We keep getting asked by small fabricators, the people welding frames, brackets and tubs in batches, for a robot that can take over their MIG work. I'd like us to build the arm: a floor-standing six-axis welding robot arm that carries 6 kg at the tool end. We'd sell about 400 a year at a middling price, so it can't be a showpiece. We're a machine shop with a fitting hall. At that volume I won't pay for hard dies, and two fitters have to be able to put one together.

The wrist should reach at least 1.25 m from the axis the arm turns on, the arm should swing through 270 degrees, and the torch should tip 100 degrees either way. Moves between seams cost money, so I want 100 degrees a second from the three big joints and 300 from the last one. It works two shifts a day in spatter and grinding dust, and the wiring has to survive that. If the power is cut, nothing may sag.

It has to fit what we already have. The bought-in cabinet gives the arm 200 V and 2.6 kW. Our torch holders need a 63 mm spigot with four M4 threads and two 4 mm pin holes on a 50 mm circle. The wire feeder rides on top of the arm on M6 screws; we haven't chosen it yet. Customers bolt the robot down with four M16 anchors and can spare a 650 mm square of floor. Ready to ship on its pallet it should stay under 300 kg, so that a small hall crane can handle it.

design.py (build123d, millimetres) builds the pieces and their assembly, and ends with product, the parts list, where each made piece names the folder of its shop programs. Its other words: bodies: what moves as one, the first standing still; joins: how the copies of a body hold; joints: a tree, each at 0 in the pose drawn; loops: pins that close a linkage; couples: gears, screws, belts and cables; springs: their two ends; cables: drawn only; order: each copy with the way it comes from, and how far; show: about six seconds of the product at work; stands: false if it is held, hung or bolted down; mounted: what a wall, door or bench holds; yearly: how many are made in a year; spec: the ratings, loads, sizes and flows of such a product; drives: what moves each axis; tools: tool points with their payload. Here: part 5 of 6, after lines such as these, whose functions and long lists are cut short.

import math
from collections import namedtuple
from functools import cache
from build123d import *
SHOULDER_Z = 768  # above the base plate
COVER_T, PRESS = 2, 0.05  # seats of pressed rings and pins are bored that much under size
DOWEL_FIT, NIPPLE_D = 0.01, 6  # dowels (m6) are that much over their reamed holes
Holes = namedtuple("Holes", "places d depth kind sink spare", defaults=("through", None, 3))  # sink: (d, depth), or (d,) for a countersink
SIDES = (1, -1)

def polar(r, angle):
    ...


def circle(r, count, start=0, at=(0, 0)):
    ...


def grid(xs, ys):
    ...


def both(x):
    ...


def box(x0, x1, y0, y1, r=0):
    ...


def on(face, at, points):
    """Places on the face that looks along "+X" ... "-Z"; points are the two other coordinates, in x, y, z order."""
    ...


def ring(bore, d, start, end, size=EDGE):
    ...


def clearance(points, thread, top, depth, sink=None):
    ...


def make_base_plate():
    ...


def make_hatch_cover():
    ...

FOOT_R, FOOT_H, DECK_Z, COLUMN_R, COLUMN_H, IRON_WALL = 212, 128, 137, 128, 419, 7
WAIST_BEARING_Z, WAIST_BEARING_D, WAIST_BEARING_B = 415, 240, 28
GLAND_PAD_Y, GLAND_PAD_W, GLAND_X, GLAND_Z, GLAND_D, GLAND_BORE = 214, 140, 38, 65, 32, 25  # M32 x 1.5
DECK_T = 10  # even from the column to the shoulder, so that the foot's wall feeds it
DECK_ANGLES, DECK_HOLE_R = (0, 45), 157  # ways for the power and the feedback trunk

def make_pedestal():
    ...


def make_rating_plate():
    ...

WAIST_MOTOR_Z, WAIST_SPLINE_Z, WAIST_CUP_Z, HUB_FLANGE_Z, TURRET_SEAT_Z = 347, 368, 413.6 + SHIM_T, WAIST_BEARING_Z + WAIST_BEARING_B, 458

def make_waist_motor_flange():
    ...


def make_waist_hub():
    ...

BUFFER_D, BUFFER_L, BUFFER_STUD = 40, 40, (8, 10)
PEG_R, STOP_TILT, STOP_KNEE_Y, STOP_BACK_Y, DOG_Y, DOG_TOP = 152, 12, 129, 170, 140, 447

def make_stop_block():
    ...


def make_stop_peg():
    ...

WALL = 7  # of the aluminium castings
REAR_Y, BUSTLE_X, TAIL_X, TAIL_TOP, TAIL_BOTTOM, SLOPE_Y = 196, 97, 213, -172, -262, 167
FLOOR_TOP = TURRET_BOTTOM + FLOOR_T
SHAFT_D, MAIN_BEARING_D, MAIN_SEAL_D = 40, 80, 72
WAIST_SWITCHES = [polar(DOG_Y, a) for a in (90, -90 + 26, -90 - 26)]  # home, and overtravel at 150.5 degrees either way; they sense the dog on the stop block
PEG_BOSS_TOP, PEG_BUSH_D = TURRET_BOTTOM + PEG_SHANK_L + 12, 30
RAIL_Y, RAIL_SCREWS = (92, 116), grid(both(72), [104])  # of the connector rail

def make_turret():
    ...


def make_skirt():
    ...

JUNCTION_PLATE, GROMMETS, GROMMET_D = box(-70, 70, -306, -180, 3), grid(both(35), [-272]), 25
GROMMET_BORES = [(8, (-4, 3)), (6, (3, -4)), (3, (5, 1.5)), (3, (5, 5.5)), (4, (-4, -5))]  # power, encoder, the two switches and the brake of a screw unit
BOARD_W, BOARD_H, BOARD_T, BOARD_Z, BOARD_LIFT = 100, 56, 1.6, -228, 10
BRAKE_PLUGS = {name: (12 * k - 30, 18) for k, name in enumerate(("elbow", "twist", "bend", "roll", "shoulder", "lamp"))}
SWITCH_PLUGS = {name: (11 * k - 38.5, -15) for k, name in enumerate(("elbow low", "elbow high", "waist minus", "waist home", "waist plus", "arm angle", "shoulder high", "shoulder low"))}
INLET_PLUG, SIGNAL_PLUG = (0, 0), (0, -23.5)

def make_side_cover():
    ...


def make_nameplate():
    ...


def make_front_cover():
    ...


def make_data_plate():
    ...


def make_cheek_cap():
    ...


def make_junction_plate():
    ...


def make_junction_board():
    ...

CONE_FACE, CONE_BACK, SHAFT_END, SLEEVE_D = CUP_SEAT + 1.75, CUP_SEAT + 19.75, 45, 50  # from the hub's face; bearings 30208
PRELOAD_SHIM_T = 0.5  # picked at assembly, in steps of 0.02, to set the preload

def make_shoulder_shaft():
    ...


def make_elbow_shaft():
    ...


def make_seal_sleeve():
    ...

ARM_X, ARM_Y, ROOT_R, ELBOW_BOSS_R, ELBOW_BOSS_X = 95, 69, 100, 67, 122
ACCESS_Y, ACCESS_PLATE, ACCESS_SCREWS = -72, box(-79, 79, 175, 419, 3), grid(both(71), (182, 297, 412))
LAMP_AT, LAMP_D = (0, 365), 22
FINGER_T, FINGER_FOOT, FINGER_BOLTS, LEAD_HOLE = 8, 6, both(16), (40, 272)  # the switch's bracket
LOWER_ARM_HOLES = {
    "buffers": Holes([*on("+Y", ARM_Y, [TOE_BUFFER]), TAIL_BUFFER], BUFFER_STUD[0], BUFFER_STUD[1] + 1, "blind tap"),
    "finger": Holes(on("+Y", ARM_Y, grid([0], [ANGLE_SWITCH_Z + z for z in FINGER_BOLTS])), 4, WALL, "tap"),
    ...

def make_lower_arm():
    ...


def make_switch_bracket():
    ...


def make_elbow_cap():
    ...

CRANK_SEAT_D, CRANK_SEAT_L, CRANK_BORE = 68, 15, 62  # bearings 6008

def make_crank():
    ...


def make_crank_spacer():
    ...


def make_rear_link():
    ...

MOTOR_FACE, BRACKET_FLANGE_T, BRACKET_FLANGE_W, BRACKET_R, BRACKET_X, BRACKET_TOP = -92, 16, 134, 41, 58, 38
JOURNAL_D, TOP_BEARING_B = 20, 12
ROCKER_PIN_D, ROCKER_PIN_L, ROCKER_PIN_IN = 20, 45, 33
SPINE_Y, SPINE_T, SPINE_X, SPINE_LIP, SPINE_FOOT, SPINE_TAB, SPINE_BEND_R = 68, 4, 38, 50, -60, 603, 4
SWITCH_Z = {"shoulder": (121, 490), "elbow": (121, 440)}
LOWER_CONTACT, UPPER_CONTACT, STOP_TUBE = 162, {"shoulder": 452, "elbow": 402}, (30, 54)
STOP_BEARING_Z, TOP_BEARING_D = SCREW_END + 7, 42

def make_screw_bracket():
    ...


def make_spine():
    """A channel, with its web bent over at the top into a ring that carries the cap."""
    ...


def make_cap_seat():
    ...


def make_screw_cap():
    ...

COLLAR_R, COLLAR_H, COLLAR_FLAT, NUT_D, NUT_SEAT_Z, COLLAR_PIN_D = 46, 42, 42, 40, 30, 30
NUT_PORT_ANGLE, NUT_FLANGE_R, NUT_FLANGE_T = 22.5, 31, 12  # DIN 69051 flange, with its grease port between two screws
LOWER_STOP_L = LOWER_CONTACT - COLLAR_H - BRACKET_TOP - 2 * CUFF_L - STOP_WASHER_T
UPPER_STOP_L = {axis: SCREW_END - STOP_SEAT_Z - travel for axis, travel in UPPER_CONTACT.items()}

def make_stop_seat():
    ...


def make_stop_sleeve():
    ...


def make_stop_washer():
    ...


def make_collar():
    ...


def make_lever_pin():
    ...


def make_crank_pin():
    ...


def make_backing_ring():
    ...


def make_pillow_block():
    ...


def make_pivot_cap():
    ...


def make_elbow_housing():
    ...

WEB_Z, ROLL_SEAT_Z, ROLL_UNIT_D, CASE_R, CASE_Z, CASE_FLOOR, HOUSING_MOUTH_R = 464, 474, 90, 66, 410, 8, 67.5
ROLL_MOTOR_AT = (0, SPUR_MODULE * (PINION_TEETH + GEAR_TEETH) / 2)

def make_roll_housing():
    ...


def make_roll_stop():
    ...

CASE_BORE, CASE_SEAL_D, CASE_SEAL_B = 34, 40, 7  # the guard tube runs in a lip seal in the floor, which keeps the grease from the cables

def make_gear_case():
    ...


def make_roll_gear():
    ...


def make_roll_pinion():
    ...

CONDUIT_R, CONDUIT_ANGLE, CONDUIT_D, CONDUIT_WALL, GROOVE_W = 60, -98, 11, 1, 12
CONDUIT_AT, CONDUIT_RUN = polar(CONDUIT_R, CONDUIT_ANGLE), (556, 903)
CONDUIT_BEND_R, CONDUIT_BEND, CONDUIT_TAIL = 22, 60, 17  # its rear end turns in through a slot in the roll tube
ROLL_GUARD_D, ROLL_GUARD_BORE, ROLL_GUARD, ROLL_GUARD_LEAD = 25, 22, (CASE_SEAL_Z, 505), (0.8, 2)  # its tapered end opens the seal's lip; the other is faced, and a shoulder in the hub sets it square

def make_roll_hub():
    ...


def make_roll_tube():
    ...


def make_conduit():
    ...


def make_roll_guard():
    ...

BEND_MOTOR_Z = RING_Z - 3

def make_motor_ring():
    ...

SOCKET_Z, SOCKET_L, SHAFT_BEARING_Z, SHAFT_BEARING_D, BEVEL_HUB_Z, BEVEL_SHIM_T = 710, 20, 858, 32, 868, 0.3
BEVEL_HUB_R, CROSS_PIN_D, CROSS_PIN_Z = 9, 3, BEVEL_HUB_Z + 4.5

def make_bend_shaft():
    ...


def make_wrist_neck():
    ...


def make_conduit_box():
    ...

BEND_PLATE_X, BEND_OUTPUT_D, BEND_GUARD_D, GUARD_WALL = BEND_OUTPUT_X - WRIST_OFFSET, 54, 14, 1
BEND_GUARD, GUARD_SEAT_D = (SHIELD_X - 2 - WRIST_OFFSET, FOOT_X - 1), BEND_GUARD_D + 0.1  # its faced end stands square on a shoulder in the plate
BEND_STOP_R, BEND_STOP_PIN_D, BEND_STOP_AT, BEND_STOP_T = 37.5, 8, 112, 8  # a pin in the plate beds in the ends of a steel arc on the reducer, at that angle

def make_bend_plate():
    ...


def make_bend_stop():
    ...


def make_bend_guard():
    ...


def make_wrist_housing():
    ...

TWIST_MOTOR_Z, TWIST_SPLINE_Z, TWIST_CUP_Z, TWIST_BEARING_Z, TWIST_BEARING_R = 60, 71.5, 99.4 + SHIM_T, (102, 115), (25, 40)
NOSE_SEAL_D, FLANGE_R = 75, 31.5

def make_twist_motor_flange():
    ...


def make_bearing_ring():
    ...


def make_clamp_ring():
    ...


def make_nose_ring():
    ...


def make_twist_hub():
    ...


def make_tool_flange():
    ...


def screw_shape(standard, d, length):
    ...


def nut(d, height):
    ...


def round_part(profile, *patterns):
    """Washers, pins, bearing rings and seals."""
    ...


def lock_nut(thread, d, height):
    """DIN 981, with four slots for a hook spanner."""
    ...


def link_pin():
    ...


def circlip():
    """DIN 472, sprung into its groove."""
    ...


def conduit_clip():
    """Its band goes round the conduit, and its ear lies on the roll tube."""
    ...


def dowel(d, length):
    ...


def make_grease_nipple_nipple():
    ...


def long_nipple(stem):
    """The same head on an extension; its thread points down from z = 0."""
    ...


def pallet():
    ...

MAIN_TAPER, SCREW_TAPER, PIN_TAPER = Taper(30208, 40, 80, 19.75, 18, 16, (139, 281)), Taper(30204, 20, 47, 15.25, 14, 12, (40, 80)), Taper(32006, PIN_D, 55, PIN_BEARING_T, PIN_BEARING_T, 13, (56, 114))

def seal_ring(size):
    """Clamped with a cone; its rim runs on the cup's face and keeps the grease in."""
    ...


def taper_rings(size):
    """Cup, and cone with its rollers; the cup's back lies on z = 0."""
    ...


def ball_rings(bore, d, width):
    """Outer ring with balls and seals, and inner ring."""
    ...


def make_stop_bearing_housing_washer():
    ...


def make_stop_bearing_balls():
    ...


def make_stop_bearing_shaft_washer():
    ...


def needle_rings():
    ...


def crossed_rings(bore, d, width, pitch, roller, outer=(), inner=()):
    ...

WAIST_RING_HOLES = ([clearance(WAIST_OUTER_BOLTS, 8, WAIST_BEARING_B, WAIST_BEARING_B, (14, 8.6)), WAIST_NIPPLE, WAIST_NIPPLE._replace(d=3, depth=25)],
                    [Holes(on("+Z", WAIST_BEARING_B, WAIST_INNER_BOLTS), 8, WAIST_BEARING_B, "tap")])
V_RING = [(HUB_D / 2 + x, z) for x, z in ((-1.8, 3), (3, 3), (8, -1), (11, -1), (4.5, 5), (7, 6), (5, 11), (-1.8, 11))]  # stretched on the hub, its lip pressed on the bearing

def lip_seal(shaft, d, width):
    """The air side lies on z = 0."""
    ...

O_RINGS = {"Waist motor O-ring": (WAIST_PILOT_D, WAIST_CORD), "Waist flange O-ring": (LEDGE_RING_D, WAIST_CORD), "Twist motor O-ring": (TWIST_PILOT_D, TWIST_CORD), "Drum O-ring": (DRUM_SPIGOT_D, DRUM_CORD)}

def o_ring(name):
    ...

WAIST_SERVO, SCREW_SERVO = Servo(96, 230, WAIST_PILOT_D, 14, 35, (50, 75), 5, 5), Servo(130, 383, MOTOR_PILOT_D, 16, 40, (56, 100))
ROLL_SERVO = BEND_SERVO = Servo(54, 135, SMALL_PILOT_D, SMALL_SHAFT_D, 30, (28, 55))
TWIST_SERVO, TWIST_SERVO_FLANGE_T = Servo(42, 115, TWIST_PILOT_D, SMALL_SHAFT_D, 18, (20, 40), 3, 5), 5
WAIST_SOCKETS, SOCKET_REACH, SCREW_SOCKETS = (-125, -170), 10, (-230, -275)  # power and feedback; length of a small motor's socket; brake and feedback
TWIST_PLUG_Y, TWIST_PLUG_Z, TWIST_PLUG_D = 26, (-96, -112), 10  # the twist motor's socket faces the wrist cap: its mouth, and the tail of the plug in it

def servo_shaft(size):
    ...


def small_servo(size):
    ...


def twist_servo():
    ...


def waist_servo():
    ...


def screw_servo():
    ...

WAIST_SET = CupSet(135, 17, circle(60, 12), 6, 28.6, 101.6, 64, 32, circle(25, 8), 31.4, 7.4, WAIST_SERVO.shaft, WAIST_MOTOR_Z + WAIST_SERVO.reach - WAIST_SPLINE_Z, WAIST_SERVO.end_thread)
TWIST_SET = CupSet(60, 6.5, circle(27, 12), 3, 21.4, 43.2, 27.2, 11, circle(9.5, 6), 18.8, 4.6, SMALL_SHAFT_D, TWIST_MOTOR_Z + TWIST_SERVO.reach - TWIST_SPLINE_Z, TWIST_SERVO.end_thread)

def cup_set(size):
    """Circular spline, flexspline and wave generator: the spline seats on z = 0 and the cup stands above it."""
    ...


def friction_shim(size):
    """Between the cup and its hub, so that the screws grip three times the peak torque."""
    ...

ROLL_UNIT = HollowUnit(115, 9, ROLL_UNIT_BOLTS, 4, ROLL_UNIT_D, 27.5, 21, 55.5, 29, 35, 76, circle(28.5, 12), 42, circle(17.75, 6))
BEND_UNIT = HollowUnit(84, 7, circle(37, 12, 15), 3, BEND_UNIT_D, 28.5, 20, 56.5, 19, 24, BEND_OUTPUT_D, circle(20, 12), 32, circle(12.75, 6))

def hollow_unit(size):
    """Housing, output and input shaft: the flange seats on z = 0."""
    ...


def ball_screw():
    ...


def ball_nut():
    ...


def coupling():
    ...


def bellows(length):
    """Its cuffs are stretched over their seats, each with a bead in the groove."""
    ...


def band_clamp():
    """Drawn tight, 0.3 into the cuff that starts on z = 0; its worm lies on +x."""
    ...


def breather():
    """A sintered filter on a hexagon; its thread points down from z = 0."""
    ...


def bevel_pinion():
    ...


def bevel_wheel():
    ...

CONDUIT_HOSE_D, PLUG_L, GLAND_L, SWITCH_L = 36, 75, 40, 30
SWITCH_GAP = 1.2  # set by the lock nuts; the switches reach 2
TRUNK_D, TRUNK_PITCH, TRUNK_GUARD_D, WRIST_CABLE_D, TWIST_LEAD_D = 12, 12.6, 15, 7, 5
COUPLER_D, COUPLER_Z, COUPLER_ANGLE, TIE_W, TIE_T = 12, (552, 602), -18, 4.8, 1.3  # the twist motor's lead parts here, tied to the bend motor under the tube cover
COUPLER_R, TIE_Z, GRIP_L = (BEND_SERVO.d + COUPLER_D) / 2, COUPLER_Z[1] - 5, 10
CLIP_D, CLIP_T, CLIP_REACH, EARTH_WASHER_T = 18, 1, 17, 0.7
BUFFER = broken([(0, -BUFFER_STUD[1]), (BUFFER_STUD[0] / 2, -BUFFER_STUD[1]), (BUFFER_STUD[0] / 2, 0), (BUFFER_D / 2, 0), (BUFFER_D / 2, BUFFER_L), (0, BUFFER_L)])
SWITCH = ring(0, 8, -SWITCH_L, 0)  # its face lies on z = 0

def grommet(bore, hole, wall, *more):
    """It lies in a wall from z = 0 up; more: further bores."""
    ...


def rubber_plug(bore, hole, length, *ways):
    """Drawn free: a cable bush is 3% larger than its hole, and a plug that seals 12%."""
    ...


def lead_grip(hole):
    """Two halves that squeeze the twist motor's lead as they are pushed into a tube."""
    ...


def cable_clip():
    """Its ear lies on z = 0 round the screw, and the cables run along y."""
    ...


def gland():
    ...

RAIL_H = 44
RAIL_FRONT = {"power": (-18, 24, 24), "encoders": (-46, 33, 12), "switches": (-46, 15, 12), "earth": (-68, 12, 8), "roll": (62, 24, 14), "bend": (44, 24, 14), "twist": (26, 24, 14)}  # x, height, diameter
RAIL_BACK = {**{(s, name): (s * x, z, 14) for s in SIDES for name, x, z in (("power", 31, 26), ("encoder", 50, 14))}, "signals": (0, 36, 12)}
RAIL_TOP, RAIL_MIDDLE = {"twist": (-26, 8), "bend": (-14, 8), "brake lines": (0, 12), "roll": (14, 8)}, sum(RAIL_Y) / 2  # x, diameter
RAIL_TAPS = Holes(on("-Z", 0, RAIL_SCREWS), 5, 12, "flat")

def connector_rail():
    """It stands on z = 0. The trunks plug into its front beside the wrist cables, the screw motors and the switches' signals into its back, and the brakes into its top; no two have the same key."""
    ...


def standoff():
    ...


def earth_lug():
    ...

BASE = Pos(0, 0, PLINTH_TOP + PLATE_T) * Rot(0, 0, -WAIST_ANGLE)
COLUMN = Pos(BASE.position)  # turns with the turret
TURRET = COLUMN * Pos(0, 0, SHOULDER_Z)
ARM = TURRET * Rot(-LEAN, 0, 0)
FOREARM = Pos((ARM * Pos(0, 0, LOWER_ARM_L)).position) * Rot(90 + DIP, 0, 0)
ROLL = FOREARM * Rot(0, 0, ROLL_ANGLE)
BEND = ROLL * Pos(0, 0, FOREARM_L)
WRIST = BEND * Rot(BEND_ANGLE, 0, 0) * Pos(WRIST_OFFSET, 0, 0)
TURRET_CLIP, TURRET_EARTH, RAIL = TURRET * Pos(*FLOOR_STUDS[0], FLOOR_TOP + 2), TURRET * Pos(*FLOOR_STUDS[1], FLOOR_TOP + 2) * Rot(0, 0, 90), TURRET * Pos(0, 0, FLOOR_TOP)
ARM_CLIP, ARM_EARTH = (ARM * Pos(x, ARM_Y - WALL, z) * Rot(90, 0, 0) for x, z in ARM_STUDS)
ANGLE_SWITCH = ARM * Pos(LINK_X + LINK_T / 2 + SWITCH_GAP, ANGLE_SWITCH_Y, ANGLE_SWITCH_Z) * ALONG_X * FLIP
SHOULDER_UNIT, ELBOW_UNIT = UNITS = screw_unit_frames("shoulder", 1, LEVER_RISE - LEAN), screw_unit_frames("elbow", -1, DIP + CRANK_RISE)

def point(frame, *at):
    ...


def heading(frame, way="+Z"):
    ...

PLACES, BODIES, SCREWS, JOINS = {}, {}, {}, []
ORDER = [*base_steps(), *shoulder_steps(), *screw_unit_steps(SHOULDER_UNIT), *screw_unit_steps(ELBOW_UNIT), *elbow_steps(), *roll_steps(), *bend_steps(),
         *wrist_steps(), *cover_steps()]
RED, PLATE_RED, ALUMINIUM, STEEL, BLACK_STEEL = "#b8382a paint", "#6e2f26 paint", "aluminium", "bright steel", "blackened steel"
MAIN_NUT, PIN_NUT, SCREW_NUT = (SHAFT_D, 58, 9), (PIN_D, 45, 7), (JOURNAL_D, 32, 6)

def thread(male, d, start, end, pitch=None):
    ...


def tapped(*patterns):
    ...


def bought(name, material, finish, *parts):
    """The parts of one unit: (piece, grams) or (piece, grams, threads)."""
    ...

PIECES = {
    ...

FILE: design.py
    **bought("shim ring 20 x 28 x 1, steel, DIN 988", "steel", STEEL, ("Thrust washer", 2.4)),
    **bought("shaft end washer 8.4 x 28 x 3, hardened", "steel", BLACK_STEEL, ("End washer", 13)),
    **bought("rotary shaft seal 50 x 72 x 8, type A, nbr", "rubber", "black rubber", ("Main seal", 37)),
    **bought("rotary shaft seal 63 x 75 x 6, type A, nbr", "rubber", "black rubber", ("Nose seal", 14)),
    **bought("rotary shaft seal 25 x 40 x 7, type A, nbr", "rubber", "black rubber", ("Gear case seal", 9)),
    **{name: {"bought": f"ORING {bore}x{cord}"} for name, (bore, cord) in O_RINGS.items()},
    **bought("bore circlip DIN 472 20 x 1, groove 21 x 1.1", "spring steel", BLACK_STEEL, ("Link circlip", 0.9)),
    **bought("worm-drive band clamp 60 to 80, band 5 x 0.6, stainless", "stainless steel", BLACK_STEEL, ("Band clamp", 10)),
    **bought("breather M8 with a sintered bronze filter", "brass", "brass", ("Breather", 7, [thread(True, 8, 0, -7)])),
    **bought("V-ring seal 170, nbr", "rubber", "black rubber", ("Waist V-ring", 35)),
    **{f"{axis} {end} bellows": entry for axis in ("Shoulder", "Elbow") for end in ("lower", "upper")
       for entry in bought("round bellows 75 x 58, 28 folds, 65 to 460 long, cuffs 70", "rubber", "black rubber", ("", 160)).values()},
    **bought("urethane buffer 40 x 40, stud M8 x 10, 90 Shore A", "rubber", "#b08a3c rubber", ("Buffer", 85, [thread(True, BUFFER_STUD[0], 0, -BUFFER_STUD[1])])),
    **bought("grease nipple M6, DIN 71412 A, straight", "zinc steel", "zinc steel", ("Grease nipple", 3.1, [thread(True, NIPPLE_D, 0, -5.5)])),
    **bought("grease nipple M6 with an extension of 15, straight", "steel", "zinc steel", ("Long grease nipple", 7, [thread(True, NIPPLE_D, 0, -5.5)])),
    **bought("inductive proximity switch M8 x 30, 24 V DC, PNP, 2 mm on all metals", "stainless steel", "nickel", ("Proximity switch", 12, [thread(True, 8, 0, -SWITCH_L, 1)])),
    **bought("conduit gland M32 x 1.5 for 36 mm conduit, bore 25, IP65", "brass", "nickel", ("Conduit gland", 210, [thread(True, GLAND_D, 0, -12)])),
    **bought("circular cable plug, shell 32, 35 pins, key W, 500 V, 13 A", "aluminium", "#3c3c38 paint", ("Power plug", 270)),
    **bought("circular cable plug, shell 28, 37 pins, key N, 250 V, 5 A", "aluminium", "#3c3c38 paint", ("Feedback plug", 210)),
    **bought("modular connector rail 160 x 24 x 44, with 15 keyed locking plugs and an earth terminal, 400 V, 16 A", "nylon", "grey plastic", ("Connector rail", 260, tapped(RAIL_TAPS))),
    **bought("ring terminal M6, 6 mm2", "copper", "tin", ("Earth lug", 3)),
    **bought("toothed lock washer 6.4 x 11, DIN 6798", "spring steel", "zinc steel", ("Earth washer", 0.4)),
    **bought("P-clip 18 mm, lined, M6", "steel", "zinc steel", ("Cable clip", 9)),
    **bought("split strain relief grommet 25, for five cables, 2 mm sheet, nbr", "rubber", "black rubber", ("Grommet", 4)),
    **bought("split cable bush 30 x 12, for two 12 mm cables, nbr", "rubber", "black rubber", ("Trunk bush", 7)),
    **bought("split strain relief grommet 33, for a 12 mm cable in its spring guard, nbr", "rubber", "black rubber", ("Deck grommet", 17)),
    **bought("split cable bush 22 x 8, bore 14.5, nbr", "rubber", "black rubber", ("Roll cable bush", 2)),
    **bought("split strain relief bush 9 x 10, for a 5 mm cable, nbr", "rubber", "black rubber", ("Conduit grip", 0.6)),
    **bought("split strain relief bush 12 x 10, for a 5 mm cable, nbr", "rubber", "black rubber", ("Guard grip", 1.2)),
    **bought("in-line push-pull coupler 12 x 50, plug 10, keyed, screened, ten poles, 250 V, 3 A", "brass", "nickel", ("Lead coupler", 24)),
    **bought("black nylon tie strap, 4.8 wide and 300 long", "nylon", "black plastic", ("Cable tie", 2)),
    **bought("cable bush 10 x 7, bore 3, nbr", "rubber", "black rubber", ("Lead bush", 1)),
    **bought("sealing plug for an 8 mm hole, 5 long, nbr", "rubber", "black rubber", ("Twist grease cap", 0.4)),
    **bought("diamond-coated friction shim 32 x 64 x 0.2, 8 holes", "steel", "grey steel", ("Waist friction shim", 3.4)),
    **bought("diamond-coated friction shim 11 x 27 x 0.2, 6 holes", "steel", "grey steel", ("Twist friction shim", 0.7)),
    **bought("sheet steel sealing ring for bearing 32006", "steel", "zinc steel", ("Pin seal ring", 5)),
    **bought("sheet steel sealing ring for bearing 30204", "steel", "zinc steel", ("Screw seal ring", 4)),
    **{piece: entry for name, length in (("Lower stop", LOWER_STOP_L), *[(f"{axis.capitalize()} upper stop", length) for axis, length in UPPER_STOP_L.items()])
       for piece, entry in bought(f"urethane buffer tube 54 x 30 x {length}, 90 Shore A", "rubber", "#b08a3c rubber", (name, round(1.9 * length))).items()},
    **bought("brass standoff M3 x 10, tapped through", "brass", "brass", ("Standoff", 1.7, [thread(False, 3, 0, BOARD_LIFT)])),
    **bought("pipe clip 11 mm, one ear, M4", "spring steel", RED, ("Conduit clip", 3)),
    **bought("panel indicator lamp 22 mm, LED, 24 V DC, red, domed", "brass", "nickel", ("Lamp bezel", 48, [thread(True, LAMP_D, 0, -28, 1)]), ("Lamp nut", 4, [thread(False, LAMP_D, 0, 3, 1)])),
    **bought("panel indicator lamp 22 mm, LED, 24 V DC, red, domed", "pc", "#5a0c14 plastic", ("Lamp lens", 4)),
}


# ---------------------------------------------------------------- cables
def cable(d, finish, *legs):
    """Legs are (body, frame, point, ...); the cable passes each point in line with its neighbours."""
    stations = [(body, Vector(point(frame, *p))) for body, frame, *points in legs for p in points]
    ways = [(b[1] - a[1]).normalized() for a, b in zip(stations, stations[1:])]
    ways = [(a + b).normalized() for a, b in zip([ways[0], *ways], [*ways, ways[-1]])]
    return {"d": d, "finish": finish, "through": [[body, [round(v, 2) for v in at], [round(v, 4) for v in way]] for (body, at), way in zip(stations, ways)]}


def spiral(r, start, end, low, high, steps):
    return [(*polar(r, start + (end - start) * k / steps), low + (high - low) * k / steps) for k in range(steps + 1)]


FLOOR, HOSE, WIRE, EARTH_WIRE = Location(), "#57544e plastic", "black rubber", "#27453a plastic"
BOARD_Y = REAR_Y - BOARD_LIFT - BOARD_T
COILS = [
    [(-198, -327, 190), (-71, -326, 194), (39, -282, 194), (176, -200, 194), (301, -113, 194), (395, -2, 180), (433, 138, 179), (418, 274, 179), (356, 394, 179), (250, 480, 179), (90, 520, 179), (-90, 490, 179),
     (-240, 380, 186), (-315, 230, 194), (-321, 75, 194), (-290, -47, 194), (-200, -160, 194), (-85, -228, 194), (60, -232, 194), (190, -142, 194), (293, -7, 194), (344, 121, 190), (340, 263, 186),
     (285, 375, 180), (175, 445, 180), (60, 445, 184), (-20, 370, 212)],
    [(-262, -212, 212), (-112, -277, 228), (26, -263, 228), (161, -190, 230), (265, -50, 230), (320, 122, 228), (322, 293, 222), (255, 425, 216), (130, 495, 215), (-40, 475, 215), (-190, 360, 218), (-262, 200, 236),
     (-262, 22, 230), (-229, -85, 230), (-140, -190, 232), (-10, -234, 258), (128, -196, 264), (228, -62, 264), (272, 100, 264), (268, 215, 238), (238, 335, 217), (155, 415, 216), (72, 385, 218)],
]
EARTH_COIL = [(394, 107, 164), (410, -37, 164), (340, -140, 168), (268, -214, 179), (165, -302, 179), (85, -341, 172), (41, -494, 164), (-19, -500, 164), (-45, -450, 164), (-20, -390, 170), (60, -370, 172),
              (140, -400, 170), (205, -370, 170), (203, -296, 182), (153, -262, 216), (60, -290, 222), (15, -360, 190), (50, -420, 171), (125, -435, 170), (194, -396, 176), (185, -310, 190),
              (120, -285, 216), (50, -320, 200), (45, -390, 180), (105, -412, 177), (165, -372, 182), (150, -315, 192), (95, -315, 196), (80, -375, 186), (110, -470, 164)]

PACKING_ANGLE, PACKING_TIE = -63, [(212, 268), (222, 284), (240, 283), (256, 268), (272, 243), (300, 230), (312, 224), (313, 211), (300, 206), (250, 207), (228, 218), (213, 250)]  # holds the coils together


def conduit_run(side, plug, coil):
    return cable(CONDUIT_HOSE_D, HOSE, ("base", plug, (0, 0, PLUG_L), (0, 0, PLUG_L + 25)), ("base", FLOOR, *coil),
                 ("base", BASE, *[(side * GLAND_X, GLAND_PAD_Y + y, GLAND_Z) for y in (GLAND_L + 20, GLAND_L, 16)]))


def marker(conduit):
    """A white band round a conduit, behind its plug."""
    body, at, way = conduit["through"][2]
    return cable(CONDUIT_HOSE_D + 3, "white plastic", (body, FLOOR, *[tuple(Vector(at) + Vector(way) * step) for step in both(4)]))


def on_rail(socket, way):
    """A plug's mouth and a point in front of it."""
    x, z, _ = socket
    return [(x, RAIL_Y[way > 0] + way * (SOCKET_REACH + step), FLOOR_TOP + z) for step in (0, 10)]


def from_board(plug):
    return [(plug[0], BOARD_Y - step, BOARD_Z + plug[1]) for step in (0, 14)]


def waist_loop(k):
    """Along the deck and back over a loop, which rolls half as far as the turret turns; each trunk has its own lane."""
    start, r, low, high, turn = DECK_ANGLES[k], (161, 144)[k], DECK_Z + TRUNK_GUARD_D / 2 + 2.5, 314, -195
    rise = (high - low) / 2
    hump = [(*polar(lane, start - a), z) for lane, a, z in ((DECK_HOLE_R, 0, DECK_Z - 12), (DECK_HOLE_R, 0.5, DECK_Z + 6), ((DECK_HOLE_R + r) / 2, 6, 172), (r, 20, 190), (r, 44, 174))]
    loop = [(*polar(r, turn - math.degrees(u / r)), low + rise + z) for u, z in (polar(rise, a) for a in (-45, 0, 45))]
    return [("base", BASE, *hump, *spiral(r, start - 72, turn, low, low, 6), *loop), ("turret", COLUMN, *spiral(r, turn, -118, high, high, 3), (*polar(r, -103), high + 7))]


def arch(k, name):
    """From the top of the stop peg over the waist hub, toward a socket of the rail."""
    return [(x * RAIL_FRONT[name][0], y - SIDES[k] * 3, z + SIDES[k] * 6) for x, y, z in ((0.2, -138, -196), (0.6, -90, -174), (1, -25, -212), (1, 30, -258))]


def trunk(k, in_turret, *in_foot):
    """From its gland through the foot and the loop, and up through the stop peg."""
    x, r = SIDES[k] * (GLAND_X + 4.5), PEG_R + SIDES[k] * TRUNK_PITCH / 2
    return cable(TRUNK_D, WIRE, ("base", BASE, (x, GLAND_PAD_Y + 16, GLAND_Z), (x, GLAND_PAD_Y - 15, GLAND_Z), *in_foot), *waist_loop(k),
                 ("turret", COLUMN, (*polar(r, -92.6), 343), *[(0, -r, z) for z in (364, 385, 505, 528)]), ("turret", TURRET, *in_turret))


def trunk_tail(d, name, y, z):
    """The feedback trunk forks into two tails with slim plugs."""
    x, *fork = arch(1, name)[2]
    return cable(d, WIRE, ("turret", TURRET, (x, *fork), (x, fork[0] + 10, fork[1] - 6), (x, y, z), *on_rail(RAIL_FRONT[name], -1)[::-1]))


def to_rail_top(d, plug, name):
    """From the board, over a bend and down into the rail."""
    x, top = RAIL_TOP[name][0], FLOOR_TOP + RAIL_H + SOCKET_REACH
    bend = [(x, RAIL_MIDDLE + 20 - u, top + 5 + v) for u, v in (polar(20, a) for a in (90, 60, 30, 0))]
    return cable(d, WIRE, ("turret", TURRET, *from_board(plug), *bend, (x, RAIL_MIDDLE, top)))


def to_waist_motor(side, d, z):
    x = side * (GLAND_X - 7)
    return cable(d, WIRE, ("base", BASE, (x, GLAND_PAD_Y + 16, GLAND_Z), (x, 195, GLAND_Z), (x, 140, 70), (x * 0.7, 106, 102), (side * 14, 101, z - 45), (side * 5, 92, z - 10), (0, 72, z), (0, 62, z)))


def to_screw_unit(unit, bore, inside, *end):
    """Out through a grommet, with a loop for the unit to rock."""
    s, (x, z), (d, (dx, dz)) = unit.side, GROMMETS[0], GROMMET_BORES[bore]
    x, z = s * (x + dx), z + dz
    return cable(d, WIRE, ("turret", TURRET, *inside, (x, 174, z), (x, 190, z), (x, 215, z), (x + s * 5, 270, z - 10 + 2 * dz)),
                 (f"{unit.name} rocker", unit.rocker, *[(-s * a, b, c) for a, b, c in end]))


def to_socket(k):
    """Into the side of a screw motor's brake or feedback plug."""
    return [(x, 85, MOTOR_FACE + SCREW_SOCKETS[k]) for x in (35, 14)]


def to_limit_switch(unit, k):
    plug, z = SWITCH_PLUGS[unit.name + (" low", " high")[k]], SWITCH_Z[unit.name][k]
    return to_screw_unit(unit, 2 + k, [*from_board(plug), (unit.side * (46, 34)[k], 155, -256)], (95, 75 + 5 * k, -30), (40, 90 + 5 * k, 30), (10 + 5 * k, 92, z - 45), (3, 98, z - 12), (0, 88, z),
                         (0, COLLAR_R + SWITCH_GAP + SWITCH_L, z))


def to_waist_switch(k, name, *between):
    tail = DOG_TOP + SWITCH_GAP + SWITCH_L - SHOULDER_Z
    return cable(3, WIRE, ("turret", TURRET, *from_board(SWITCH_PLUGS[name]), *between, (*WAIST_SWITCHES[k], tail + 10), (*WAIST_SWITCHES[k], tail)))


def through_clip(dx, dz):
    return [(CLIP_REACH + dx, y, CLIP_D / 2 + CLIP_T + dz) for y in both(12)]


def through_barrel(dx, dy):
    """Behind the crank's hub, and through a clip in the arm; dx, dy: its place in the bundle."""
    return [("turret", TURRET, (56 + dx, dy - 62, -176)), ("lower arm", ARM, *[(x + dx, y + dy, z) for x, y, z in ((36, 30, -95), (34, 58, -25), (32, 54, 60), (30, 52, 160))]),
            ("lower arm", ARM_CLIP, *through_clip(dx, -dy)[::-1])]

def up_the_arm(start, dx, dy):
    """From the junction through a clip on the turret's floor. A bow toward the nose gives the 100 mm that the shoulder takes up."""
    return [("turret", TURRET, *start), ("turret", TURRET_CLIP, *through_clip(dx, dy)),
            ("turret", TURRET, (94 + dx, 0.5 * dy - 56, 0.9 * dy - 270), (78 + dx, dy - 92, -224)), *through_barrel(dx, dy)]


def s_bend(start, end):
    """Two arcs between points that both face along y; the end is left out."""
    start, end = Vector(start), Vector(end)
    ahead = Vector(0, end.Y - start.Y, 0)
    aside = end - start - ahead
    angle, r = 2 * math.degrees(math.atan2(aside.length, ahead.length)), (end - start).length ** 2 / (4 * aside.length)
    arc = [ahead.normalized() * v + aside.normalized() * (r - u) for u, v in (polar(r, angle * k / 6) for k in range(1, 7))]
    return [tuple(p) for p in (start, *[start + p for p in arc], *[end - p for p in arc[-2::-1]])]


def into_forearm(name, lane, dx, dy):
    """A bow in the hollow arm gives the 100 mm that the elbow takes up."""
    x, y, z = on_rail(RAIL_FRONT[name], -1)[0]
    return [*up_the_arm([(x, y, z), *s_bend((x, y - 2, z), point(TURRET.inverse() * TURRET_CLIP, *through_clip(dx, dy)[0]))], dx, dy),
            ("lower arm", ARM, (lane + 14, 46 + dy, 282 + lane), (lane - 52, 24 + dy, 318 + lane), (lane - 58, -15, 366), (lane - 14, -8, 416 - lane), (lane, -12, 470)),
            ("forearm", FOREARM, (lane, -110, 55), (lane, -62, 55), (lane, -25, 85))]


def in_conduit():
    """Along the middle of the conduit, from its rear mouth."""
    x, y = CONDUIT_AT
    bend = [(x, y + CONDUIT_BEND_R - u, CONDUIT_RUN[0] - v) for u, v in (polar(CONDUIT_BEND_R, a) for a in (CONDUIT_BEND, CONDUIT_BEND / 2, 0))]
    back, across = polar(CONDUIT_TAIL, CONDUIT_BEND)
    return [(x, bend[0][1] + across, bend[0][2] - back), *bend, (x, y, CONDUIT_RUN[0] + 12), (x, y, CONDUIT_RUN[1] - GRIP_L - 6), (x, y, CONDUIT_RUN[1])]


def over_the_motor(start):
    """A loop round the bend motor, out of which the coupler is drawn to the window."""
    half = (start - COUPLER_ANGLE) / 2
    rise = COUPLER_R * math.radians(half)
    return [(*polar(COUPLER_R, start - half + math.degrees(u / COUPLER_R)), COUPLER_Z[1] + 10 + v) for u, v in (polar(rise, a) for a in range(0, 181, 30))]


# The twist motor's lead has 600 mm between its grips in conduit and guard, most of it in a coil under the bend cover, which opens and closes like a clock spring (radius 29 to 38) as the wrist bends
COIL_R, COIL_OUT, COIL_X, COIL_START, COIL_TURNS = 34.5, 38, (-27, -42), 20, 2.25
COIL_END = COIL_START + 360 * COIL_TURNS


def about_bend(x, r, angle):
    y, z = polar(r, angle)
    return x, -y, z


def bend_coil():
    """From the box through the neck's notch, round the coil, and in to the bend axis."""
    steps, r = round(16 * COIL_TURNS), COIL_OUT / (1 + math.sqrt(2))
    turns = [(COIL_X[0] + (COIL_X[1] - COIL_X[0]) * k / steps, max(COIL_R, COIL_OUT - (steps - k) ** 2 / 6), COIL_START + 22.5 * k) for k in range(1, steps + 1)]
    across = [(COIL_X[1], math.hypot(u, v), COIL_END + math.degrees(math.atan2(v, u))) for u, v in circle(r, 16, at=(COIL_OUT - r, 0))[1:7]]
    inward = [*across, *[(COIL_X[1] + r - u, r - v, COIL_END + 45) for u, v in circle(r, 16)[1:5]]]
    return [(-11, -58, -8), (-15.5, -55.5, -3), (-21.5, -51, 0), (-25, -45.5, 2), (COIL_X[0], -39.5, 6), *[about_bend(*p) for p in ((COIL_X[0], COIL_R + 1, COIL_START), *turns, *inward)]]


def to_twist_motor():
    """Through the guard, back along the housing's groove, and round a loop under the wrist cap, which lets the plug be drawn out."""
    loop = [(-27.5, -4.5, -62), (-21.5, -14.5, -67.5), (-2, -29, -66.5), (20, -20, -66.5), (28, 5, -66.5), (23, 16, -68), (10.5, 23, -67), (3, 25.5, -61)]
    return [*[(x, 0, 0) for x in (BEND_GUARD[0], BEND_GUARD[0] + GRIP_L, BEND_GUARD[1] - 12)], (-44, 0.5, 0.5), (-36.5, 0, -2.5), (-30.5, 0, -9), (-27.5, 0.5, -16.5), (-26, -2, -29), (-30, 0, -52), *loop,
            *[(0, TWIST_PLUG_Y, TWIST_MOTOR_Z + TWIST_PLUG_Z[1] - step) for step in (2, 0)]]


CONDUITS = [conduit_run(side, PLACES[plug][0], coil) for side, plug, coil in zip((-1, 1), ("Feedback plug", "Power plug"), COILS)]
BASE_LUG, TURRET_LUG, BOND_LUG, ARM_LUG = PLACES["Earth lug"]
CABLES = [
    *CONDUITS, *[marker(conduit) for conduit in CONDUITS],
    cable(6, EARTH_WIRE, ("base", BASE_LUG, (22, 0, 3.5), (34, 0, 4)), ("base", FLOOR, (70, 240, 182), (170, 262, 179), (300, 250, 179), (370, 190, 166), *EARTH_COIL)),
    cable(3, "white plastic", ("base", Rot(0, 0, PACKING_ANGLE), *[(r, 0, z) for r, z in PACKING_TIE])),
    trunk(0, [*arch(0, "power"), *on_rail(RAIL_FRONT["power"], -1)[::-1]], (58, 170, 65), (122, 134, 60), (162, 72, 52), (162, 22, 62), (158, 2, 98)),
    trunk(1, arch(1, "encoders")[:3], (-30, 165, 54), (20, 130, 42), (78, 114, 50), (107, 111, 88)), trunk_tail(8, "encoders", 32, -252), trunk_tail(5, "switches", 26, -266),
    *[cable(TRUNK_GUARD_D, "zinc steel", *waist_loop(k)) for k in (0, 1)],  # greased spring guards, which the deck grommets grip, carry the trunks in their loops
    to_waist_motor(1, 8, WAIST_MOTOR_Z + WAIST_SOCKETS[0]), to_waist_motor(-1, 6, WAIST_MOTOR_Z + WAIST_SOCKETS[1]),
    to_rail_top(5, INLET_PLUG, "brake lines"), *[to_rail_top(3, BRAKE_PLUGS[name], name) for name in ("twist", "bend", "roll")],
    cable(5, WIRE, ("turret", TURRET, *from_board(SIGNAL_PLUG), *on_rail(RAIL_BACK["signals"], 1)[::-1])),
    to_waist_switch(0, "waist home", (-9, 150, -250), (-7, 142, -268)),
    to_waist_switch(1, "waist plus", (20, 140, -243), (24, 110, -243), (18, 60, -248), (14, -30, -268), (42, -95, -258), (58, -120, -266)),
    to_waist_switch(2, "waist minus", (-32, 140, -243), (-42, 100, -242), (-66, 50, -250), (-70, -40, -256), (-64, -100, -254), (-62, -122, -266)),
    *[run for unit in UNITS for run in (
        to_screw_unit(unit, 0, on_rail(RAIL_BACK[unit.side, "power"], 1), (108, 50, -120), (100, 76, -165), (72, 85, MOTOR_FACE - 88), (45, 85, MOTOR_FACE - 88)),
        to_screw_unit(unit, 1, on_rail(RAIL_BACK[unit.side, "encoder"], 1), (104, 44, -160), (88, 70, -290), (66, 82, -350), *to_socket(1)),
        to_screw_unit(unit, 4, [*from_board(BRAKE_PLUGS[unit.name]), *[(unit.side * x, y, z) for x, y, z in ((22, 146, -222), (21, 140, -252), (24, 154, -274))]],
                      (98, 34, -150), (92, 58, -250), (68, 78, -306), *to_socket(0)),
        to_limit_switch(unit, 0), to_limit_switch(unit, 1))],
    cable(3, WIRE, *up_the_arm([*from_board(BRAKE_PLUGS["lamp"]), (62, 120, -225), (96, 70, -258)], 3.5, 6),
          ("lower arm", ARM, (44, 54, 285), (40, 10, 335), (14, -14, 358), (0, -34, LAMP_AT[1]), (0, ACCESS_Y - COVER_T + 30, LAMP_AT[1]))),
    cable(3, WIRE, *up_the_arm([*from_board(SWITCH_PLUGS["arm angle"]), (40, 130, -243), (88, 96, -250), (104, 60, -280)], 3.5, -6),
          ("lower arm", ARM, (38, 48, 261), *[(LEAD_HOLE[0], y, LEAD_HOLE[1]) for y in (ARM_Y - WALL - 1, ARM_Y + 2)], (47, 87, 277), (43, 100, 287)), ("lower arm", ANGLE_SWITCH, (0, 0, -SWITCH_L - 8), (0, 0, -SWITCH_L))),
    cable(3, EARTH_WIRE, ("turret", TURRET, *on_rail(RAIL_FRONT["earth"], -1)), ("turret", TURRET_LUG, (32, 0, 4), (22, 0, 3.5))),
    cable(3, EARTH_WIRE, ("turret", BOND_LUG, (22, 0, 3.5), (34, 0, 4)), ("turret", TURRET, (-55, -50, -278), (5, -52, -245)), *through_barrel(-7, 0),
          ("lower arm", ARM, (12, 57, 268), (-8, 57, 282)), ("lower arm", ARM_LUG, (36, 0, 4), (22, 0, 3.5))),
    cable(WRIST_CABLE_D, WIRE, *into_forearm("roll", 10, 4.2, 0),
          ("forearm", FOREARM, (8, 10, 160), (2, 33, 225), *[(*ROLL_MOTOR_AT, CASE_Z - ROLL_SERVO.length - SOCKET_REACH - step) for step in (12, 0)])),
    cable(WRIST_CABLE_D, WIRE, *into_forearm("bend", 0, -2.1, 3.6), ("forearm", FOREARM, (0, -2, 160), (0, 3.6, 260), (0, 3.6, 400), (0, 3.6, 425)),
          ("roll tube", ROLL, (2, 3.6, 500), *[(0, 0, BEND_MOTOR_Z - BEND_SERVO.length - SOCKET_REACH - step) for step in (12, 0)])),
    cable(WRIST_CABLE_D, WIRE, *into_forearm("twist", -10, -2.1, -3.6), ("forearm", FOREARM, (-8, -10, 160), (0, -3.6, 260), (0, -3.6, 400), (0, -3.6, 425)),
          ("roll tube", ROLL, (-4, -2, 485), (-5.5, 0, 503), (-11, 10, 525), (-18, 24, 555), (*polar(COUPLER_R, 125), 590), *over_the_motor(125), (*polar(COUPLER_R, COUPLER_ANGLE), COUPLER_Z[1]))),
    # The lead is drawn into its conduit on the bench, and is changed with it. Its plugs of 10 pass the roll tube's slot, the box, the neck's notch and the guard, whose grip goes in last
    cable(TWIST_LEAD_D, WIRE, ("roll tube", ROLL, *[(*polar(COUPLER_R, COUPLER_ANGLE), COUPLER_Z[0] - step) for step in (0, 2)], (26, -11, 537), (15, -13, 529), (2, -20, 525.5), *in_conduit()),
          ("roll tube", BEND, *bend_coil()), ("wrist", WRIST, *to_twist_motor())),
]


def hinge(name, parent, body, frame, way, span=None, **more):
    return {"name": name, "type": "hinge", "on": parent, "moves": body, "at": point(frame), "axis": heading(frame, way), **({"range": span} if span else {}), **more}


def follows(rotor, joint, ratio, *between, unit=True):
    return {"follows": rotor, "drive": joint, "ratio": ratio, "between": list(between), **({"unit": True} if unit else {})}


def drive(joint, motor, copy, rated, peak, speed):
    return {"joint": joint, "by": [f"{motor}-{copy}", f"{motor} shaft-{copy}"], "rated": rated, "peak": peak, "speed": speed, "brake": True}


def pin_loop(bodies, frame):
    return {"between": bodies, "at": point(frame), "axis": [1, 0, 0]}


def placed(name, piece=None):
    piece = piece or screw_shape(*SCREWS[name])
    return [place * piece for place in PLACES[name]]


if __name__ == "__main__":
    waist_set, twist_set, roll_unit, bend_unit = cup_set(WAIST_SET), cup_set(TWIST_SET), hollow_unit(ROLL_UNIT), hollow_unit(BEND_UNIT)
    main_bearing, screw_bearing, pin_bearing, needle_bearing = taper_rings(MAIN_TAPER), taper_rings(SCREW_TAPER), taper_rings(PIN_TAPER), needle_rings()
    crank_bearing, top_bearing, shaft_bearing = ball_rings(SHAFT_D, CRANK_SEAT_D, CRANK_SEAT_L), ball_rings(JOURNAL_D, TOP_BEARING_D, TOP_BEARING_B), ball_rings(12, SHAFT_BEARING_D, 10)
    waist_bearing, twist_bearing = crossed_rings(115, WAIST_BEARING_D, WAIST_BEARING_B, 178, 11.2, *WAIST_RING_HOLES), crossed_rings(50, 80, 13, 64.3, 5)
    assembly = Compound(children=[
        *placed("Pallet", pallet()),  # Pallet
        *placed("Base plate", make_base_plate()),  # Base plate
        *placed("Pedestal", make_pedestal()),  # Pedestal
        *placed("Foot screw"),  # Foot screw
        *placed("Hatch cover", make_hatch_cover()),  # Hatch cover
        *placed("Transport bolt"),  # Transport bolt
        *placed("Transport washer", round_part(box(5.25, 10, 0, 2))),  # Transport washer
        *placed("Transport nut", nut(10, 8.4)),  # Transport nut
        *placed("Conduit gland", gland()),  # Conduit gland
        *placed("Earth washer", round_part(box(3.2, 5.5, 0, EARTH_WASHER_T))),  # Earth washer
        *placed("Earth lug", earth_lug()),  # Earth lug
        *placed("Earth screw M6x12"),  # Earth screw M6x12
        *placed("Rating plate", make_rating_plate()),  # Rating plate
        *placed("Plate screw, thread lock"),  # Plate screw, thread lock
        *placed("Deck grommet", grommet(TRUNK_GUARD_D, 33, DECK_T)),  # Deck grommet
        *placed("Grease nipple", make_grease_nipple_nipple()),  # Grease nipple
        *placed("Stop block", make_stop_block()),  # Stop block
        *placed("Stop block screw"),  # Stop block screw
        *placed("Buffer", round_part(BUFFER)),  # Buffer
        *placed("Proximity switch", round_part(SWITCH)),  # Proximity switch
        *placed("Switch nut", nut(8, 4)),  # Switch nut
        *placed("Waist motor flange", make_waist_motor_flange()),  # Waist motor flange
        *placed("Waist motor", waist_servo()),  # Waist motor
        *placed("Waist motor shaft", servo_shaft(WAIST_SERVO)),  # Waist motor shaft
        *placed("Waist motor screw"),  # Waist motor screw
        *placed("Waist wave generator", waist_set[2]),  # Waist wave generator
        *placed("Waist shaft screw, thread lock"),  # Waist shaft screw, thread lock
        *placed("Waist circular spline", waist_set[0]),  # Waist circular spline
        *placed("Waist spline screw"),  # Waist spline screw
        *placed("Waist flange screw, thread sealant"),  # Waist flange screw, thread sealant
        *placed("Waist flange O-ring", o_ring("Waist flange O-ring")),  # Waist flange O-ring
        *placed("Waist motor O-ring", o_ring("Waist motor O-ring")),  # Waist motor O-ring
        *placed("Waist bearing outer ring", waist_bearing[0]),  # Waist bearing outer ring
        *placed("Waist bearing inner ring", waist_bearing[1]),  # Waist bearing inner ring
        *placed("Waist bearing screw"),  # Waist bearing screw
        *placed("Waist hub", make_waist_hub()),  # Waist hub
        *placed("Waist V-ring", round_part(V_RING)),  # Waist V-ring
        *placed("Waist friction shim", friction_shim(WAIST_SET)),  # Waist friction shim
        *placed("Waist flexspline", waist_set[1]),  # Waist flexspline
        *placed("Waist cup screw, thread lock"),  # Waist cup screw, thread lock
        *placed("Turret", make_turret()),  # Turret
        *placed("Stop peg", make_stop_peg()),  # Stop peg
        *placed("Trunk bush", rubber_plug(0, PEG_BUSH_D, 12, Holes(on("+Z", 12, grid([0], both(TRUNK_PITCH / 2))), TRUNK_D, 12))),  # Trunk bush
        *placed("Connector rail", connector_rail()),  # Connector rail
        *placed("Rail screw, thread lock"),  # Rail screw, thread lock
        *placed("Home dog"),  # Home dog
        *placed("Dog nut", nut(8, 6.8)),  # Dog nut
        *placed("Cable clip", cable_clip()),  # Cable clip
        *placed("Clip screw M6x12, thread lock"),  # Clip screw M6x12, thread lock
        *placed("Skirt", make_skirt()),  # Skirt
        *placed("Turret screw"),  # Turret screw
        *placed("Crank bearing outer ring", crank_bearing[0]),  # Crank bearing outer ring
        *placed("Crank bearing inner ring", crank_bearing[1]),  # Crank bearing inner ring
        *placed("Lower arm", make_lower_arm()),  # Lower arm
        *placed("Pin bearing cup", pin_bearing[0]),  # Pin bearing cup
        *placed("Clip screw M6x8, thread lock"),  # Clip screw M6x8, thread lock
        *placed("Earth screw M6x8"),  # Earth screw M6x8
        *placed("Crank", make_crank()),  # Crank
        *placed("Crank spacer", make_crank_spacer()),  # Crank spacer
        *placed("Lead bush", rubber_plug(3, LOWER_ARM_HOLES["lead"].d, WALL)),  # Lead bush
        *placed("Switch bracket", make_switch_bracket()),  # Switch bracket
        *placed("Switch bracket screw, thread lock"),  # Switch bracket screw, thread lock
        *placed("Preload shim", round_part(box(SHAFT_D / 2 + 0.05, SLEEVE_D / 2, 0, PRELOAD_SHIM_T))),  # Preload shim
        *placed("Shoulder shaft", make_shoulder_shaft()),  # Shoulder shaft
        *placed("Seal sleeve", make_seal_sleeve()),  # Seal sleeve
        *placed("Main seal", lip_seal(SLEEVE_D, MAIN_SEAL_D, 8)),  # Main seal
        *placed("Main bearing cup", main_bearing[0]),  # Main bearing cup
        *placed("Main bearing cone", main_bearing[1]),  # Main bearing cone
        *placed("Main lock nut", lock_nut(*MAIN_NUT)),  # Main lock nut
        *placed("Screw bracket", make_screw_bracket()),  # Screw bracket
        *placed("Screw bearing cup", screw_bearing[0]),  # Screw bearing cup
        *placed("Rocker pin", round_part(ring(0, ROCKER_PIN_D, 0, ROCKER_PIN_L, 1))),  # Rocker pin
        *placed("Ball screw", ball_screw()),  # Ball screw
        *placed("Ball nut", ball_nut()),  # Ball nut
        *placed("Collar", make_collar()),  # Collar
        *placed("Lever pin", make_lever_pin()),  # Lever pin
        *placed("Backing ring", make_backing_ring()),  # Backing ring
        *placed("Pin seal ring", seal_ring(PIN_TAPER)),  # Pin seal ring
        *placed("Pin bearing cone", pin_bearing[1]),  # Pin bearing cone
        *placed("Lower stop", round_part(ring(*STOP_TUBE, 0, LOWER_STOP_L))),  # Lower stop
        *placed("Stop washer", make_stop_washer()),  # Stop washer
        *placed("Stop seat", make_stop_seat()),  # Stop seat
        *placed("Long grease nipple", long_nipple(COLLAR_R - NUT_FLANGE_R)),  # Long grease nipple
        *placed("Stop bearing housing washer", make_stop_bearing_housing_washer()),  # Stop bearing housing washer
        *placed("Stop bearing balls", make_stop_bearing_balls()),  # Stop bearing balls
        *placed("Stop bearing shaft washer", make_stop_bearing_shaft_washer()),  # Stop bearing shaft washer
        *placed("Stop sleeve", make_stop_sleeve()),  # Stop sleeve
        *placed("Screw seal ring", seal_ring(SCREW_TAPER)),  # Screw seal ring
        *placed("Ball nut screw"),  # Ball nut screw
        *placed("Screw bearing cone", screw_bearing[1]),  # Screw bearing cone
        *placed("Shoulder lower bellows", bellows(SHOULDER_UNIT.travel - COLLAR_H - BRACKET_TOP)),  # Shoulder lower bellows
        *placed("Screw lock nut", lock_nut(*SCREW_NUT)),  # Screw lock nut
        *placed("Screw motor", screw_servo()),  # Screw motor
        *placed("Screw motor shaft", servo_shaft(SCREW_SERVO)),  # Screw motor shaft
        *placed("Coupling", coupling()),  # Coupling
        *placed("Screw motor screw"),  # Screw motor screw
        *placed("Plug screw, thread lock"),  # Plug screw, thread lock
        *placed("Shoulder upper bellows", bellows(SPINE_TAB - SHOULDER_UNIT.travel - COLLAR_H)),  # Shoulder upper bellows
        *placed("Band clamp", band_clamp()),  # Band clamp
        *placed("Breather", breather()),  # Breather
        *placed("Spine", make_spine()),  # Spine
        *placed("Spine screw, thread lock"),  # Spine screw, thread lock
        *placed("Cap seat", make_cap_seat()),  # Cap seat
        *placed("Shoulder upper stop", round_part(ring(*STOP_TUBE, 0, UPPER_STOP_L["shoulder"]))),  # Shoulder upper stop
        *placed("Cap seat screw"),  # Cap seat screw
        *placed("Top bearing outer ring", top_bearing[0]),  # Top bearing outer ring
        *placed("Top bearing inner ring", top_bearing[1]),  # Top bearing inner ring
        *placed("Screw cap", make_screw_cap()),  # Screw cap
        *placed("Cover screw, thread lock"),  # Cover screw, thread lock
        *placed("Thrust washer", round_part(box(10.05, 14, 0, 1))),  # Thrust washer
        *placed("Pillow block", make_pillow_block()),  # Pillow block
        *placed("Needle bearing cup", needle_bearing[0]),  # Needle bearing cup
        *placed("Needle bearing needles", needle_bearing[1]),  # Needle bearing needles
        *placed("Pillow block screw"),  # Pillow block screw
        *placed("Pivot cap", make_pivot_cap()),  # Pivot cap
        *placed("Pivot cap screw"),  # Pivot cap screw
        *placed("Pin lock nut", lock_nut(*PIN_NUT)),  # Pin lock nut
        *placed("Crank pin", make_crank_pin()),  # Crank pin
        *placed("Elbow lower bellows", bellows(ELBOW_UNIT.travel - COLLAR_H - BRACKET_TOP)),  # Elbow lower bellows
        *placed("Elbow upper bellows", bellows(SPINE_TAB - ELBOW_UNIT.travel - COLLAR_H)),  # Elbow upper bellows
        *placed("Elbow upper stop", round_part(ring(*STOP_TUBE, 0, UPPER_STOP_L["elbow"]))),  # Elbow upper stop
        *placed("Rear link", make_rear_link()),  # Rear link
        *placed("End washer", round_part(ring(8.4, 28, 0, 3, 0.3))),  # End washer
        *placed("Link screw, thread lock"),  # Link screw, thread lock
        *placed("Elbow housing", make_elbow_housing()),  # Elbow housing
        *placed("Elbow shaft", make_elbow_shaft()),  # Elbow shaft
        *placed("Link pin", link_pin()),  # Link pin
        *placed("Link circlip", circlip()),  # Link circlip
        *placed("Feeder screw"),  # Feeder screw
        *placed("Dowel 6x14", dowel(6, 14)),  # Dowel 6x14
        *placed("Roll housing", make_roll_housing()),  # Roll housing
        *placed("Roll reducer housing", roll_unit[0]),  # Roll reducer housing
        *placed("Roll reducer output", roll_unit[1]),  # Roll reducer output
        *placed("Roll reducer input", roll_unit[2]),  # Roll reducer input
        *placed("Roll gear", make_roll_gear()),  # Roll gear
        *placed("Roll gear screw"),  # Roll gear screw
        *placed("Roll reducer screw"),  # Roll reducer screw
        *placed("Roll stop", make_roll_stop()),  # Roll stop
        *placed("Roll stop screw, thread lock"),  # Roll stop screw, thread lock
        *placed("Gear case", make_gear_case()),  # Gear case
        *placed("Gear case seal", lip_seal(ROLL_GUARD_D, CASE_SEAL_D, CASE_SEAL_B)),  # Gear case seal
        *placed("Roll cable bush", rubber_plug(2 * WRIST_CABLE_D + 0.5, ROLL_GUARD_BORE, 8)),  # Roll cable bush
        *placed("Roll motor", small_servo(ROLL_SERVO)),  # Roll motor
        *placed("Roll motor shaft", servo_shaft(ROLL_SERVO)),  # Roll motor shaft
        *placed("Wrist motor screw"),  # Wrist motor screw
        *placed("Roll pinion", make_roll_pinion()),  # Roll pinion
        *placed("Set screw, thread lock"),  # Set screw, thread lock
        *placed("Gear case screw"),  # Gear case screw
        *placed("Joint screw"),  # Joint screw
        *placed("Grease screw"),  # Grease screw
        *placed("Roll hub", make_roll_hub()),  # Roll hub
        *placed("Roll guard", make_roll_guard()),  # Roll guard
        *placed("Roll dog, thread lock"),  # Roll dog, thread lock
        *placed("Roll hub screw"),  # Roll hub screw
        *placed("Roll tube", make_roll_tube()),  # Roll tube
        *placed("Roll tube screw"),  # Roll tube screw
        *placed("Dowel 5x12", dowel(5, 12)),  # Dowel 5x12
        *placed("Dowel 4x30", dowel(4, 30)),  # Dowel 4x30
        *placed("Motor ring", make_motor_ring()),  # Motor ring
        *placed("Bend motor", small_servo(BEND_SERVO)),  # Bend motor
        *placed("Bend motor shaft", servo_shaft(BEND_SERVO)),  # Bend motor shaft
        *placed("Bend shaft", make_bend_shaft()),  # Bend shaft
        *placed("Shaft bearing outer ring", shaft_bearing[0]),  # Shaft bearing outer ring
        *placed("Shaft bearing inner ring", shaft_bearing[1]),  # Shaft bearing inner ring
        *placed("Bevel pinion", bevel_pinion()),  # Bevel pinion
        *placed("Pinion shim", round_part(box(5.05, 8, 0, BEVEL_SHIM_T))),  # Pinion shim
        *placed("Dowel 3x16", dowel(CROSS_PIN_D, 16)),  # Dowel 3x16
        *placed("Wrist neck", make_wrist_neck()),  # Wrist neck
        *placed("Neck screw"),  # Neck screw

        *placed("Bend reducer housing", bend_unit[0]),  # Bend reducer housing
        *placed("Bend reducer output", bend_unit[1]),  # Bend reducer output
        *placed("Bend reducer input", bend_unit[2]),  # Bend reducer input
        *placed("Bend reducer screw"),  # Bend reducer screw
        *placed("Bend stop", make_bend_stop()),  # Bend stop
        *placed("Wheel shim", round_part(box(9.5, 15.95, 0, BEVEL_SHIM_T), clearance(BEND_UNIT.input_bolts, 3, BEVEL_SHIM_T, BEVEL_SHIM_T))),  # Wheel shim
        *placed("Port screw"),  # Port screw
        *placed("Bend stop screw"),  # Bend stop screw
        *placed("Bevel wheel", bevel_wheel()),  # Bevel wheel
        *placed("Bevel wheel screw"),  # Bevel wheel screw
        *placed("Conduit clip", conduit_clip()),  # Conduit clip
        *placed("Conduit", make_conduit()),  # Conduit
        *placed("Conduit grip", lead_grip(CONDUIT_D - 2 * CONDUIT_WALL)),  # Conduit grip
        *placed("Clip screw"),  # Clip screw
        *placed("Conduit box", make_conduit_box()),  # Conduit box
        *placed("Box screw"),  # Box screw
        *placed("Box plug"),  # Box plug
        *placed("Bend plate", make_bend_plate()),  # Bend plate
        *placed("Bend guard", make_bend_guard()),  # Bend guard
        *placed("Guard grip", lead_grip(BEND_GUARD_D - 2 * GUARD_WALL)),  # Guard grip
        *placed("Bend stop pin", dowel(BEND_STOP_PIN_D, 16)),  # Bend stop pin
        *placed("Bend plate screw"),  # Bend plate screw
        *placed("Wrist housing", make_wrist_housing()),  # Wrist housing
        *placed("Wrist foot screw"),  # Wrist foot screw
        *placed("Twist motor flange", make_twist_motor_flange()),  # Twist motor flange
        *placed("Twist motor", twist_servo()),  # Twist motor
        *placed("Twist motor shaft", servo_shaft(TWIST_SERVO)),  # Twist motor shaft
        *placed("Twist motor O-ring", o_ring("Twist motor O-ring")),  # Twist motor O-ring
        *placed("Twist motor screw"),  # Twist motor screw
        *placed("Twist wave generator", twist_set[2]),  # Twist wave generator
        *placed("Twist shaft screw, thread lock"),  # Twist shaft screw, thread lock
        *placed("Twist circular spline", twist_set[0]),  # Twist circular spline
        *placed("Twist spline screw"),  # Twist spline screw
        *placed("Bearing ring", make_bearing_ring()),  # Bearing ring
        *placed("Twist hub", make_twist_hub()),  # Twist hub
        *placed("Twist grease cap", rubber_plug(0, 8, 5)),  # Twist grease cap
        *placed("Twist friction shim", friction_shim(TWIST_SET)),  # Twist friction shim
        *placed("Twist flexspline", twist_set[1]),  # Twist flexspline
        *placed("Twist cup screw, thread lock"),  # Twist cup screw, thread lock
        *placed("Twist bearing outer ring", twist_bearing[0]),  # Twist bearing outer ring
        *placed("Twist bearing inner ring", twist_bearing[1]),  # Twist bearing inner ring
        *placed("Tool flange", make_tool_flange()),  # Tool flange
        *placed("Tool flange screw, thread sealant"),  # Tool flange screw, thread sealant
        *placed("Drum O-ring", o_ring("Drum O-ring")),  # Drum O-ring
        *placed("Clamp ring", make_clamp_ring()),  # Clamp ring
        *placed("Nose ring", make_nose_ring()),  # Nose ring
        *placed("Nose seal", lip_seal(2 * FLANGE_R, NOSE_SEAL_D, 6)),  # Nose seal
        *placed("Drum screw"),  # Drum screw
        *placed("Torch screw"),  # Torch screw
        *placed("Side cover", make_side_cover()),  # Side cover
        *placed("Cheek cap", make_cheek_cap()),  # Cheek cap
        *placed("Elbow cap", make_elbow_cap()),  # Elbow cap
        *placed("Junction plate", make_junction_plate()),  # Junction plate
        *placed("Grommet", grommet(0, GROMMET_D, COVER_T, *[Holes(on("+Z", COVER_T + 2.5, [at]), d, COVER_T + 5) for d, at in GROMMET_BORES])),  # Grommet
        *placed("Standoff", standoff()),  # Standoff
        *placed("Board screw, thread lock"),  # Board screw, thread lock
        *placed("Junction board", make_junction_board()),  # Junction board
        *placed("Nameplate", make_nameplate()),  # Nameplate
        *placed("Front cover", make_front_cover()),  # Front cover
        *placed("Data plate", make_data_plate()),  # Data plate
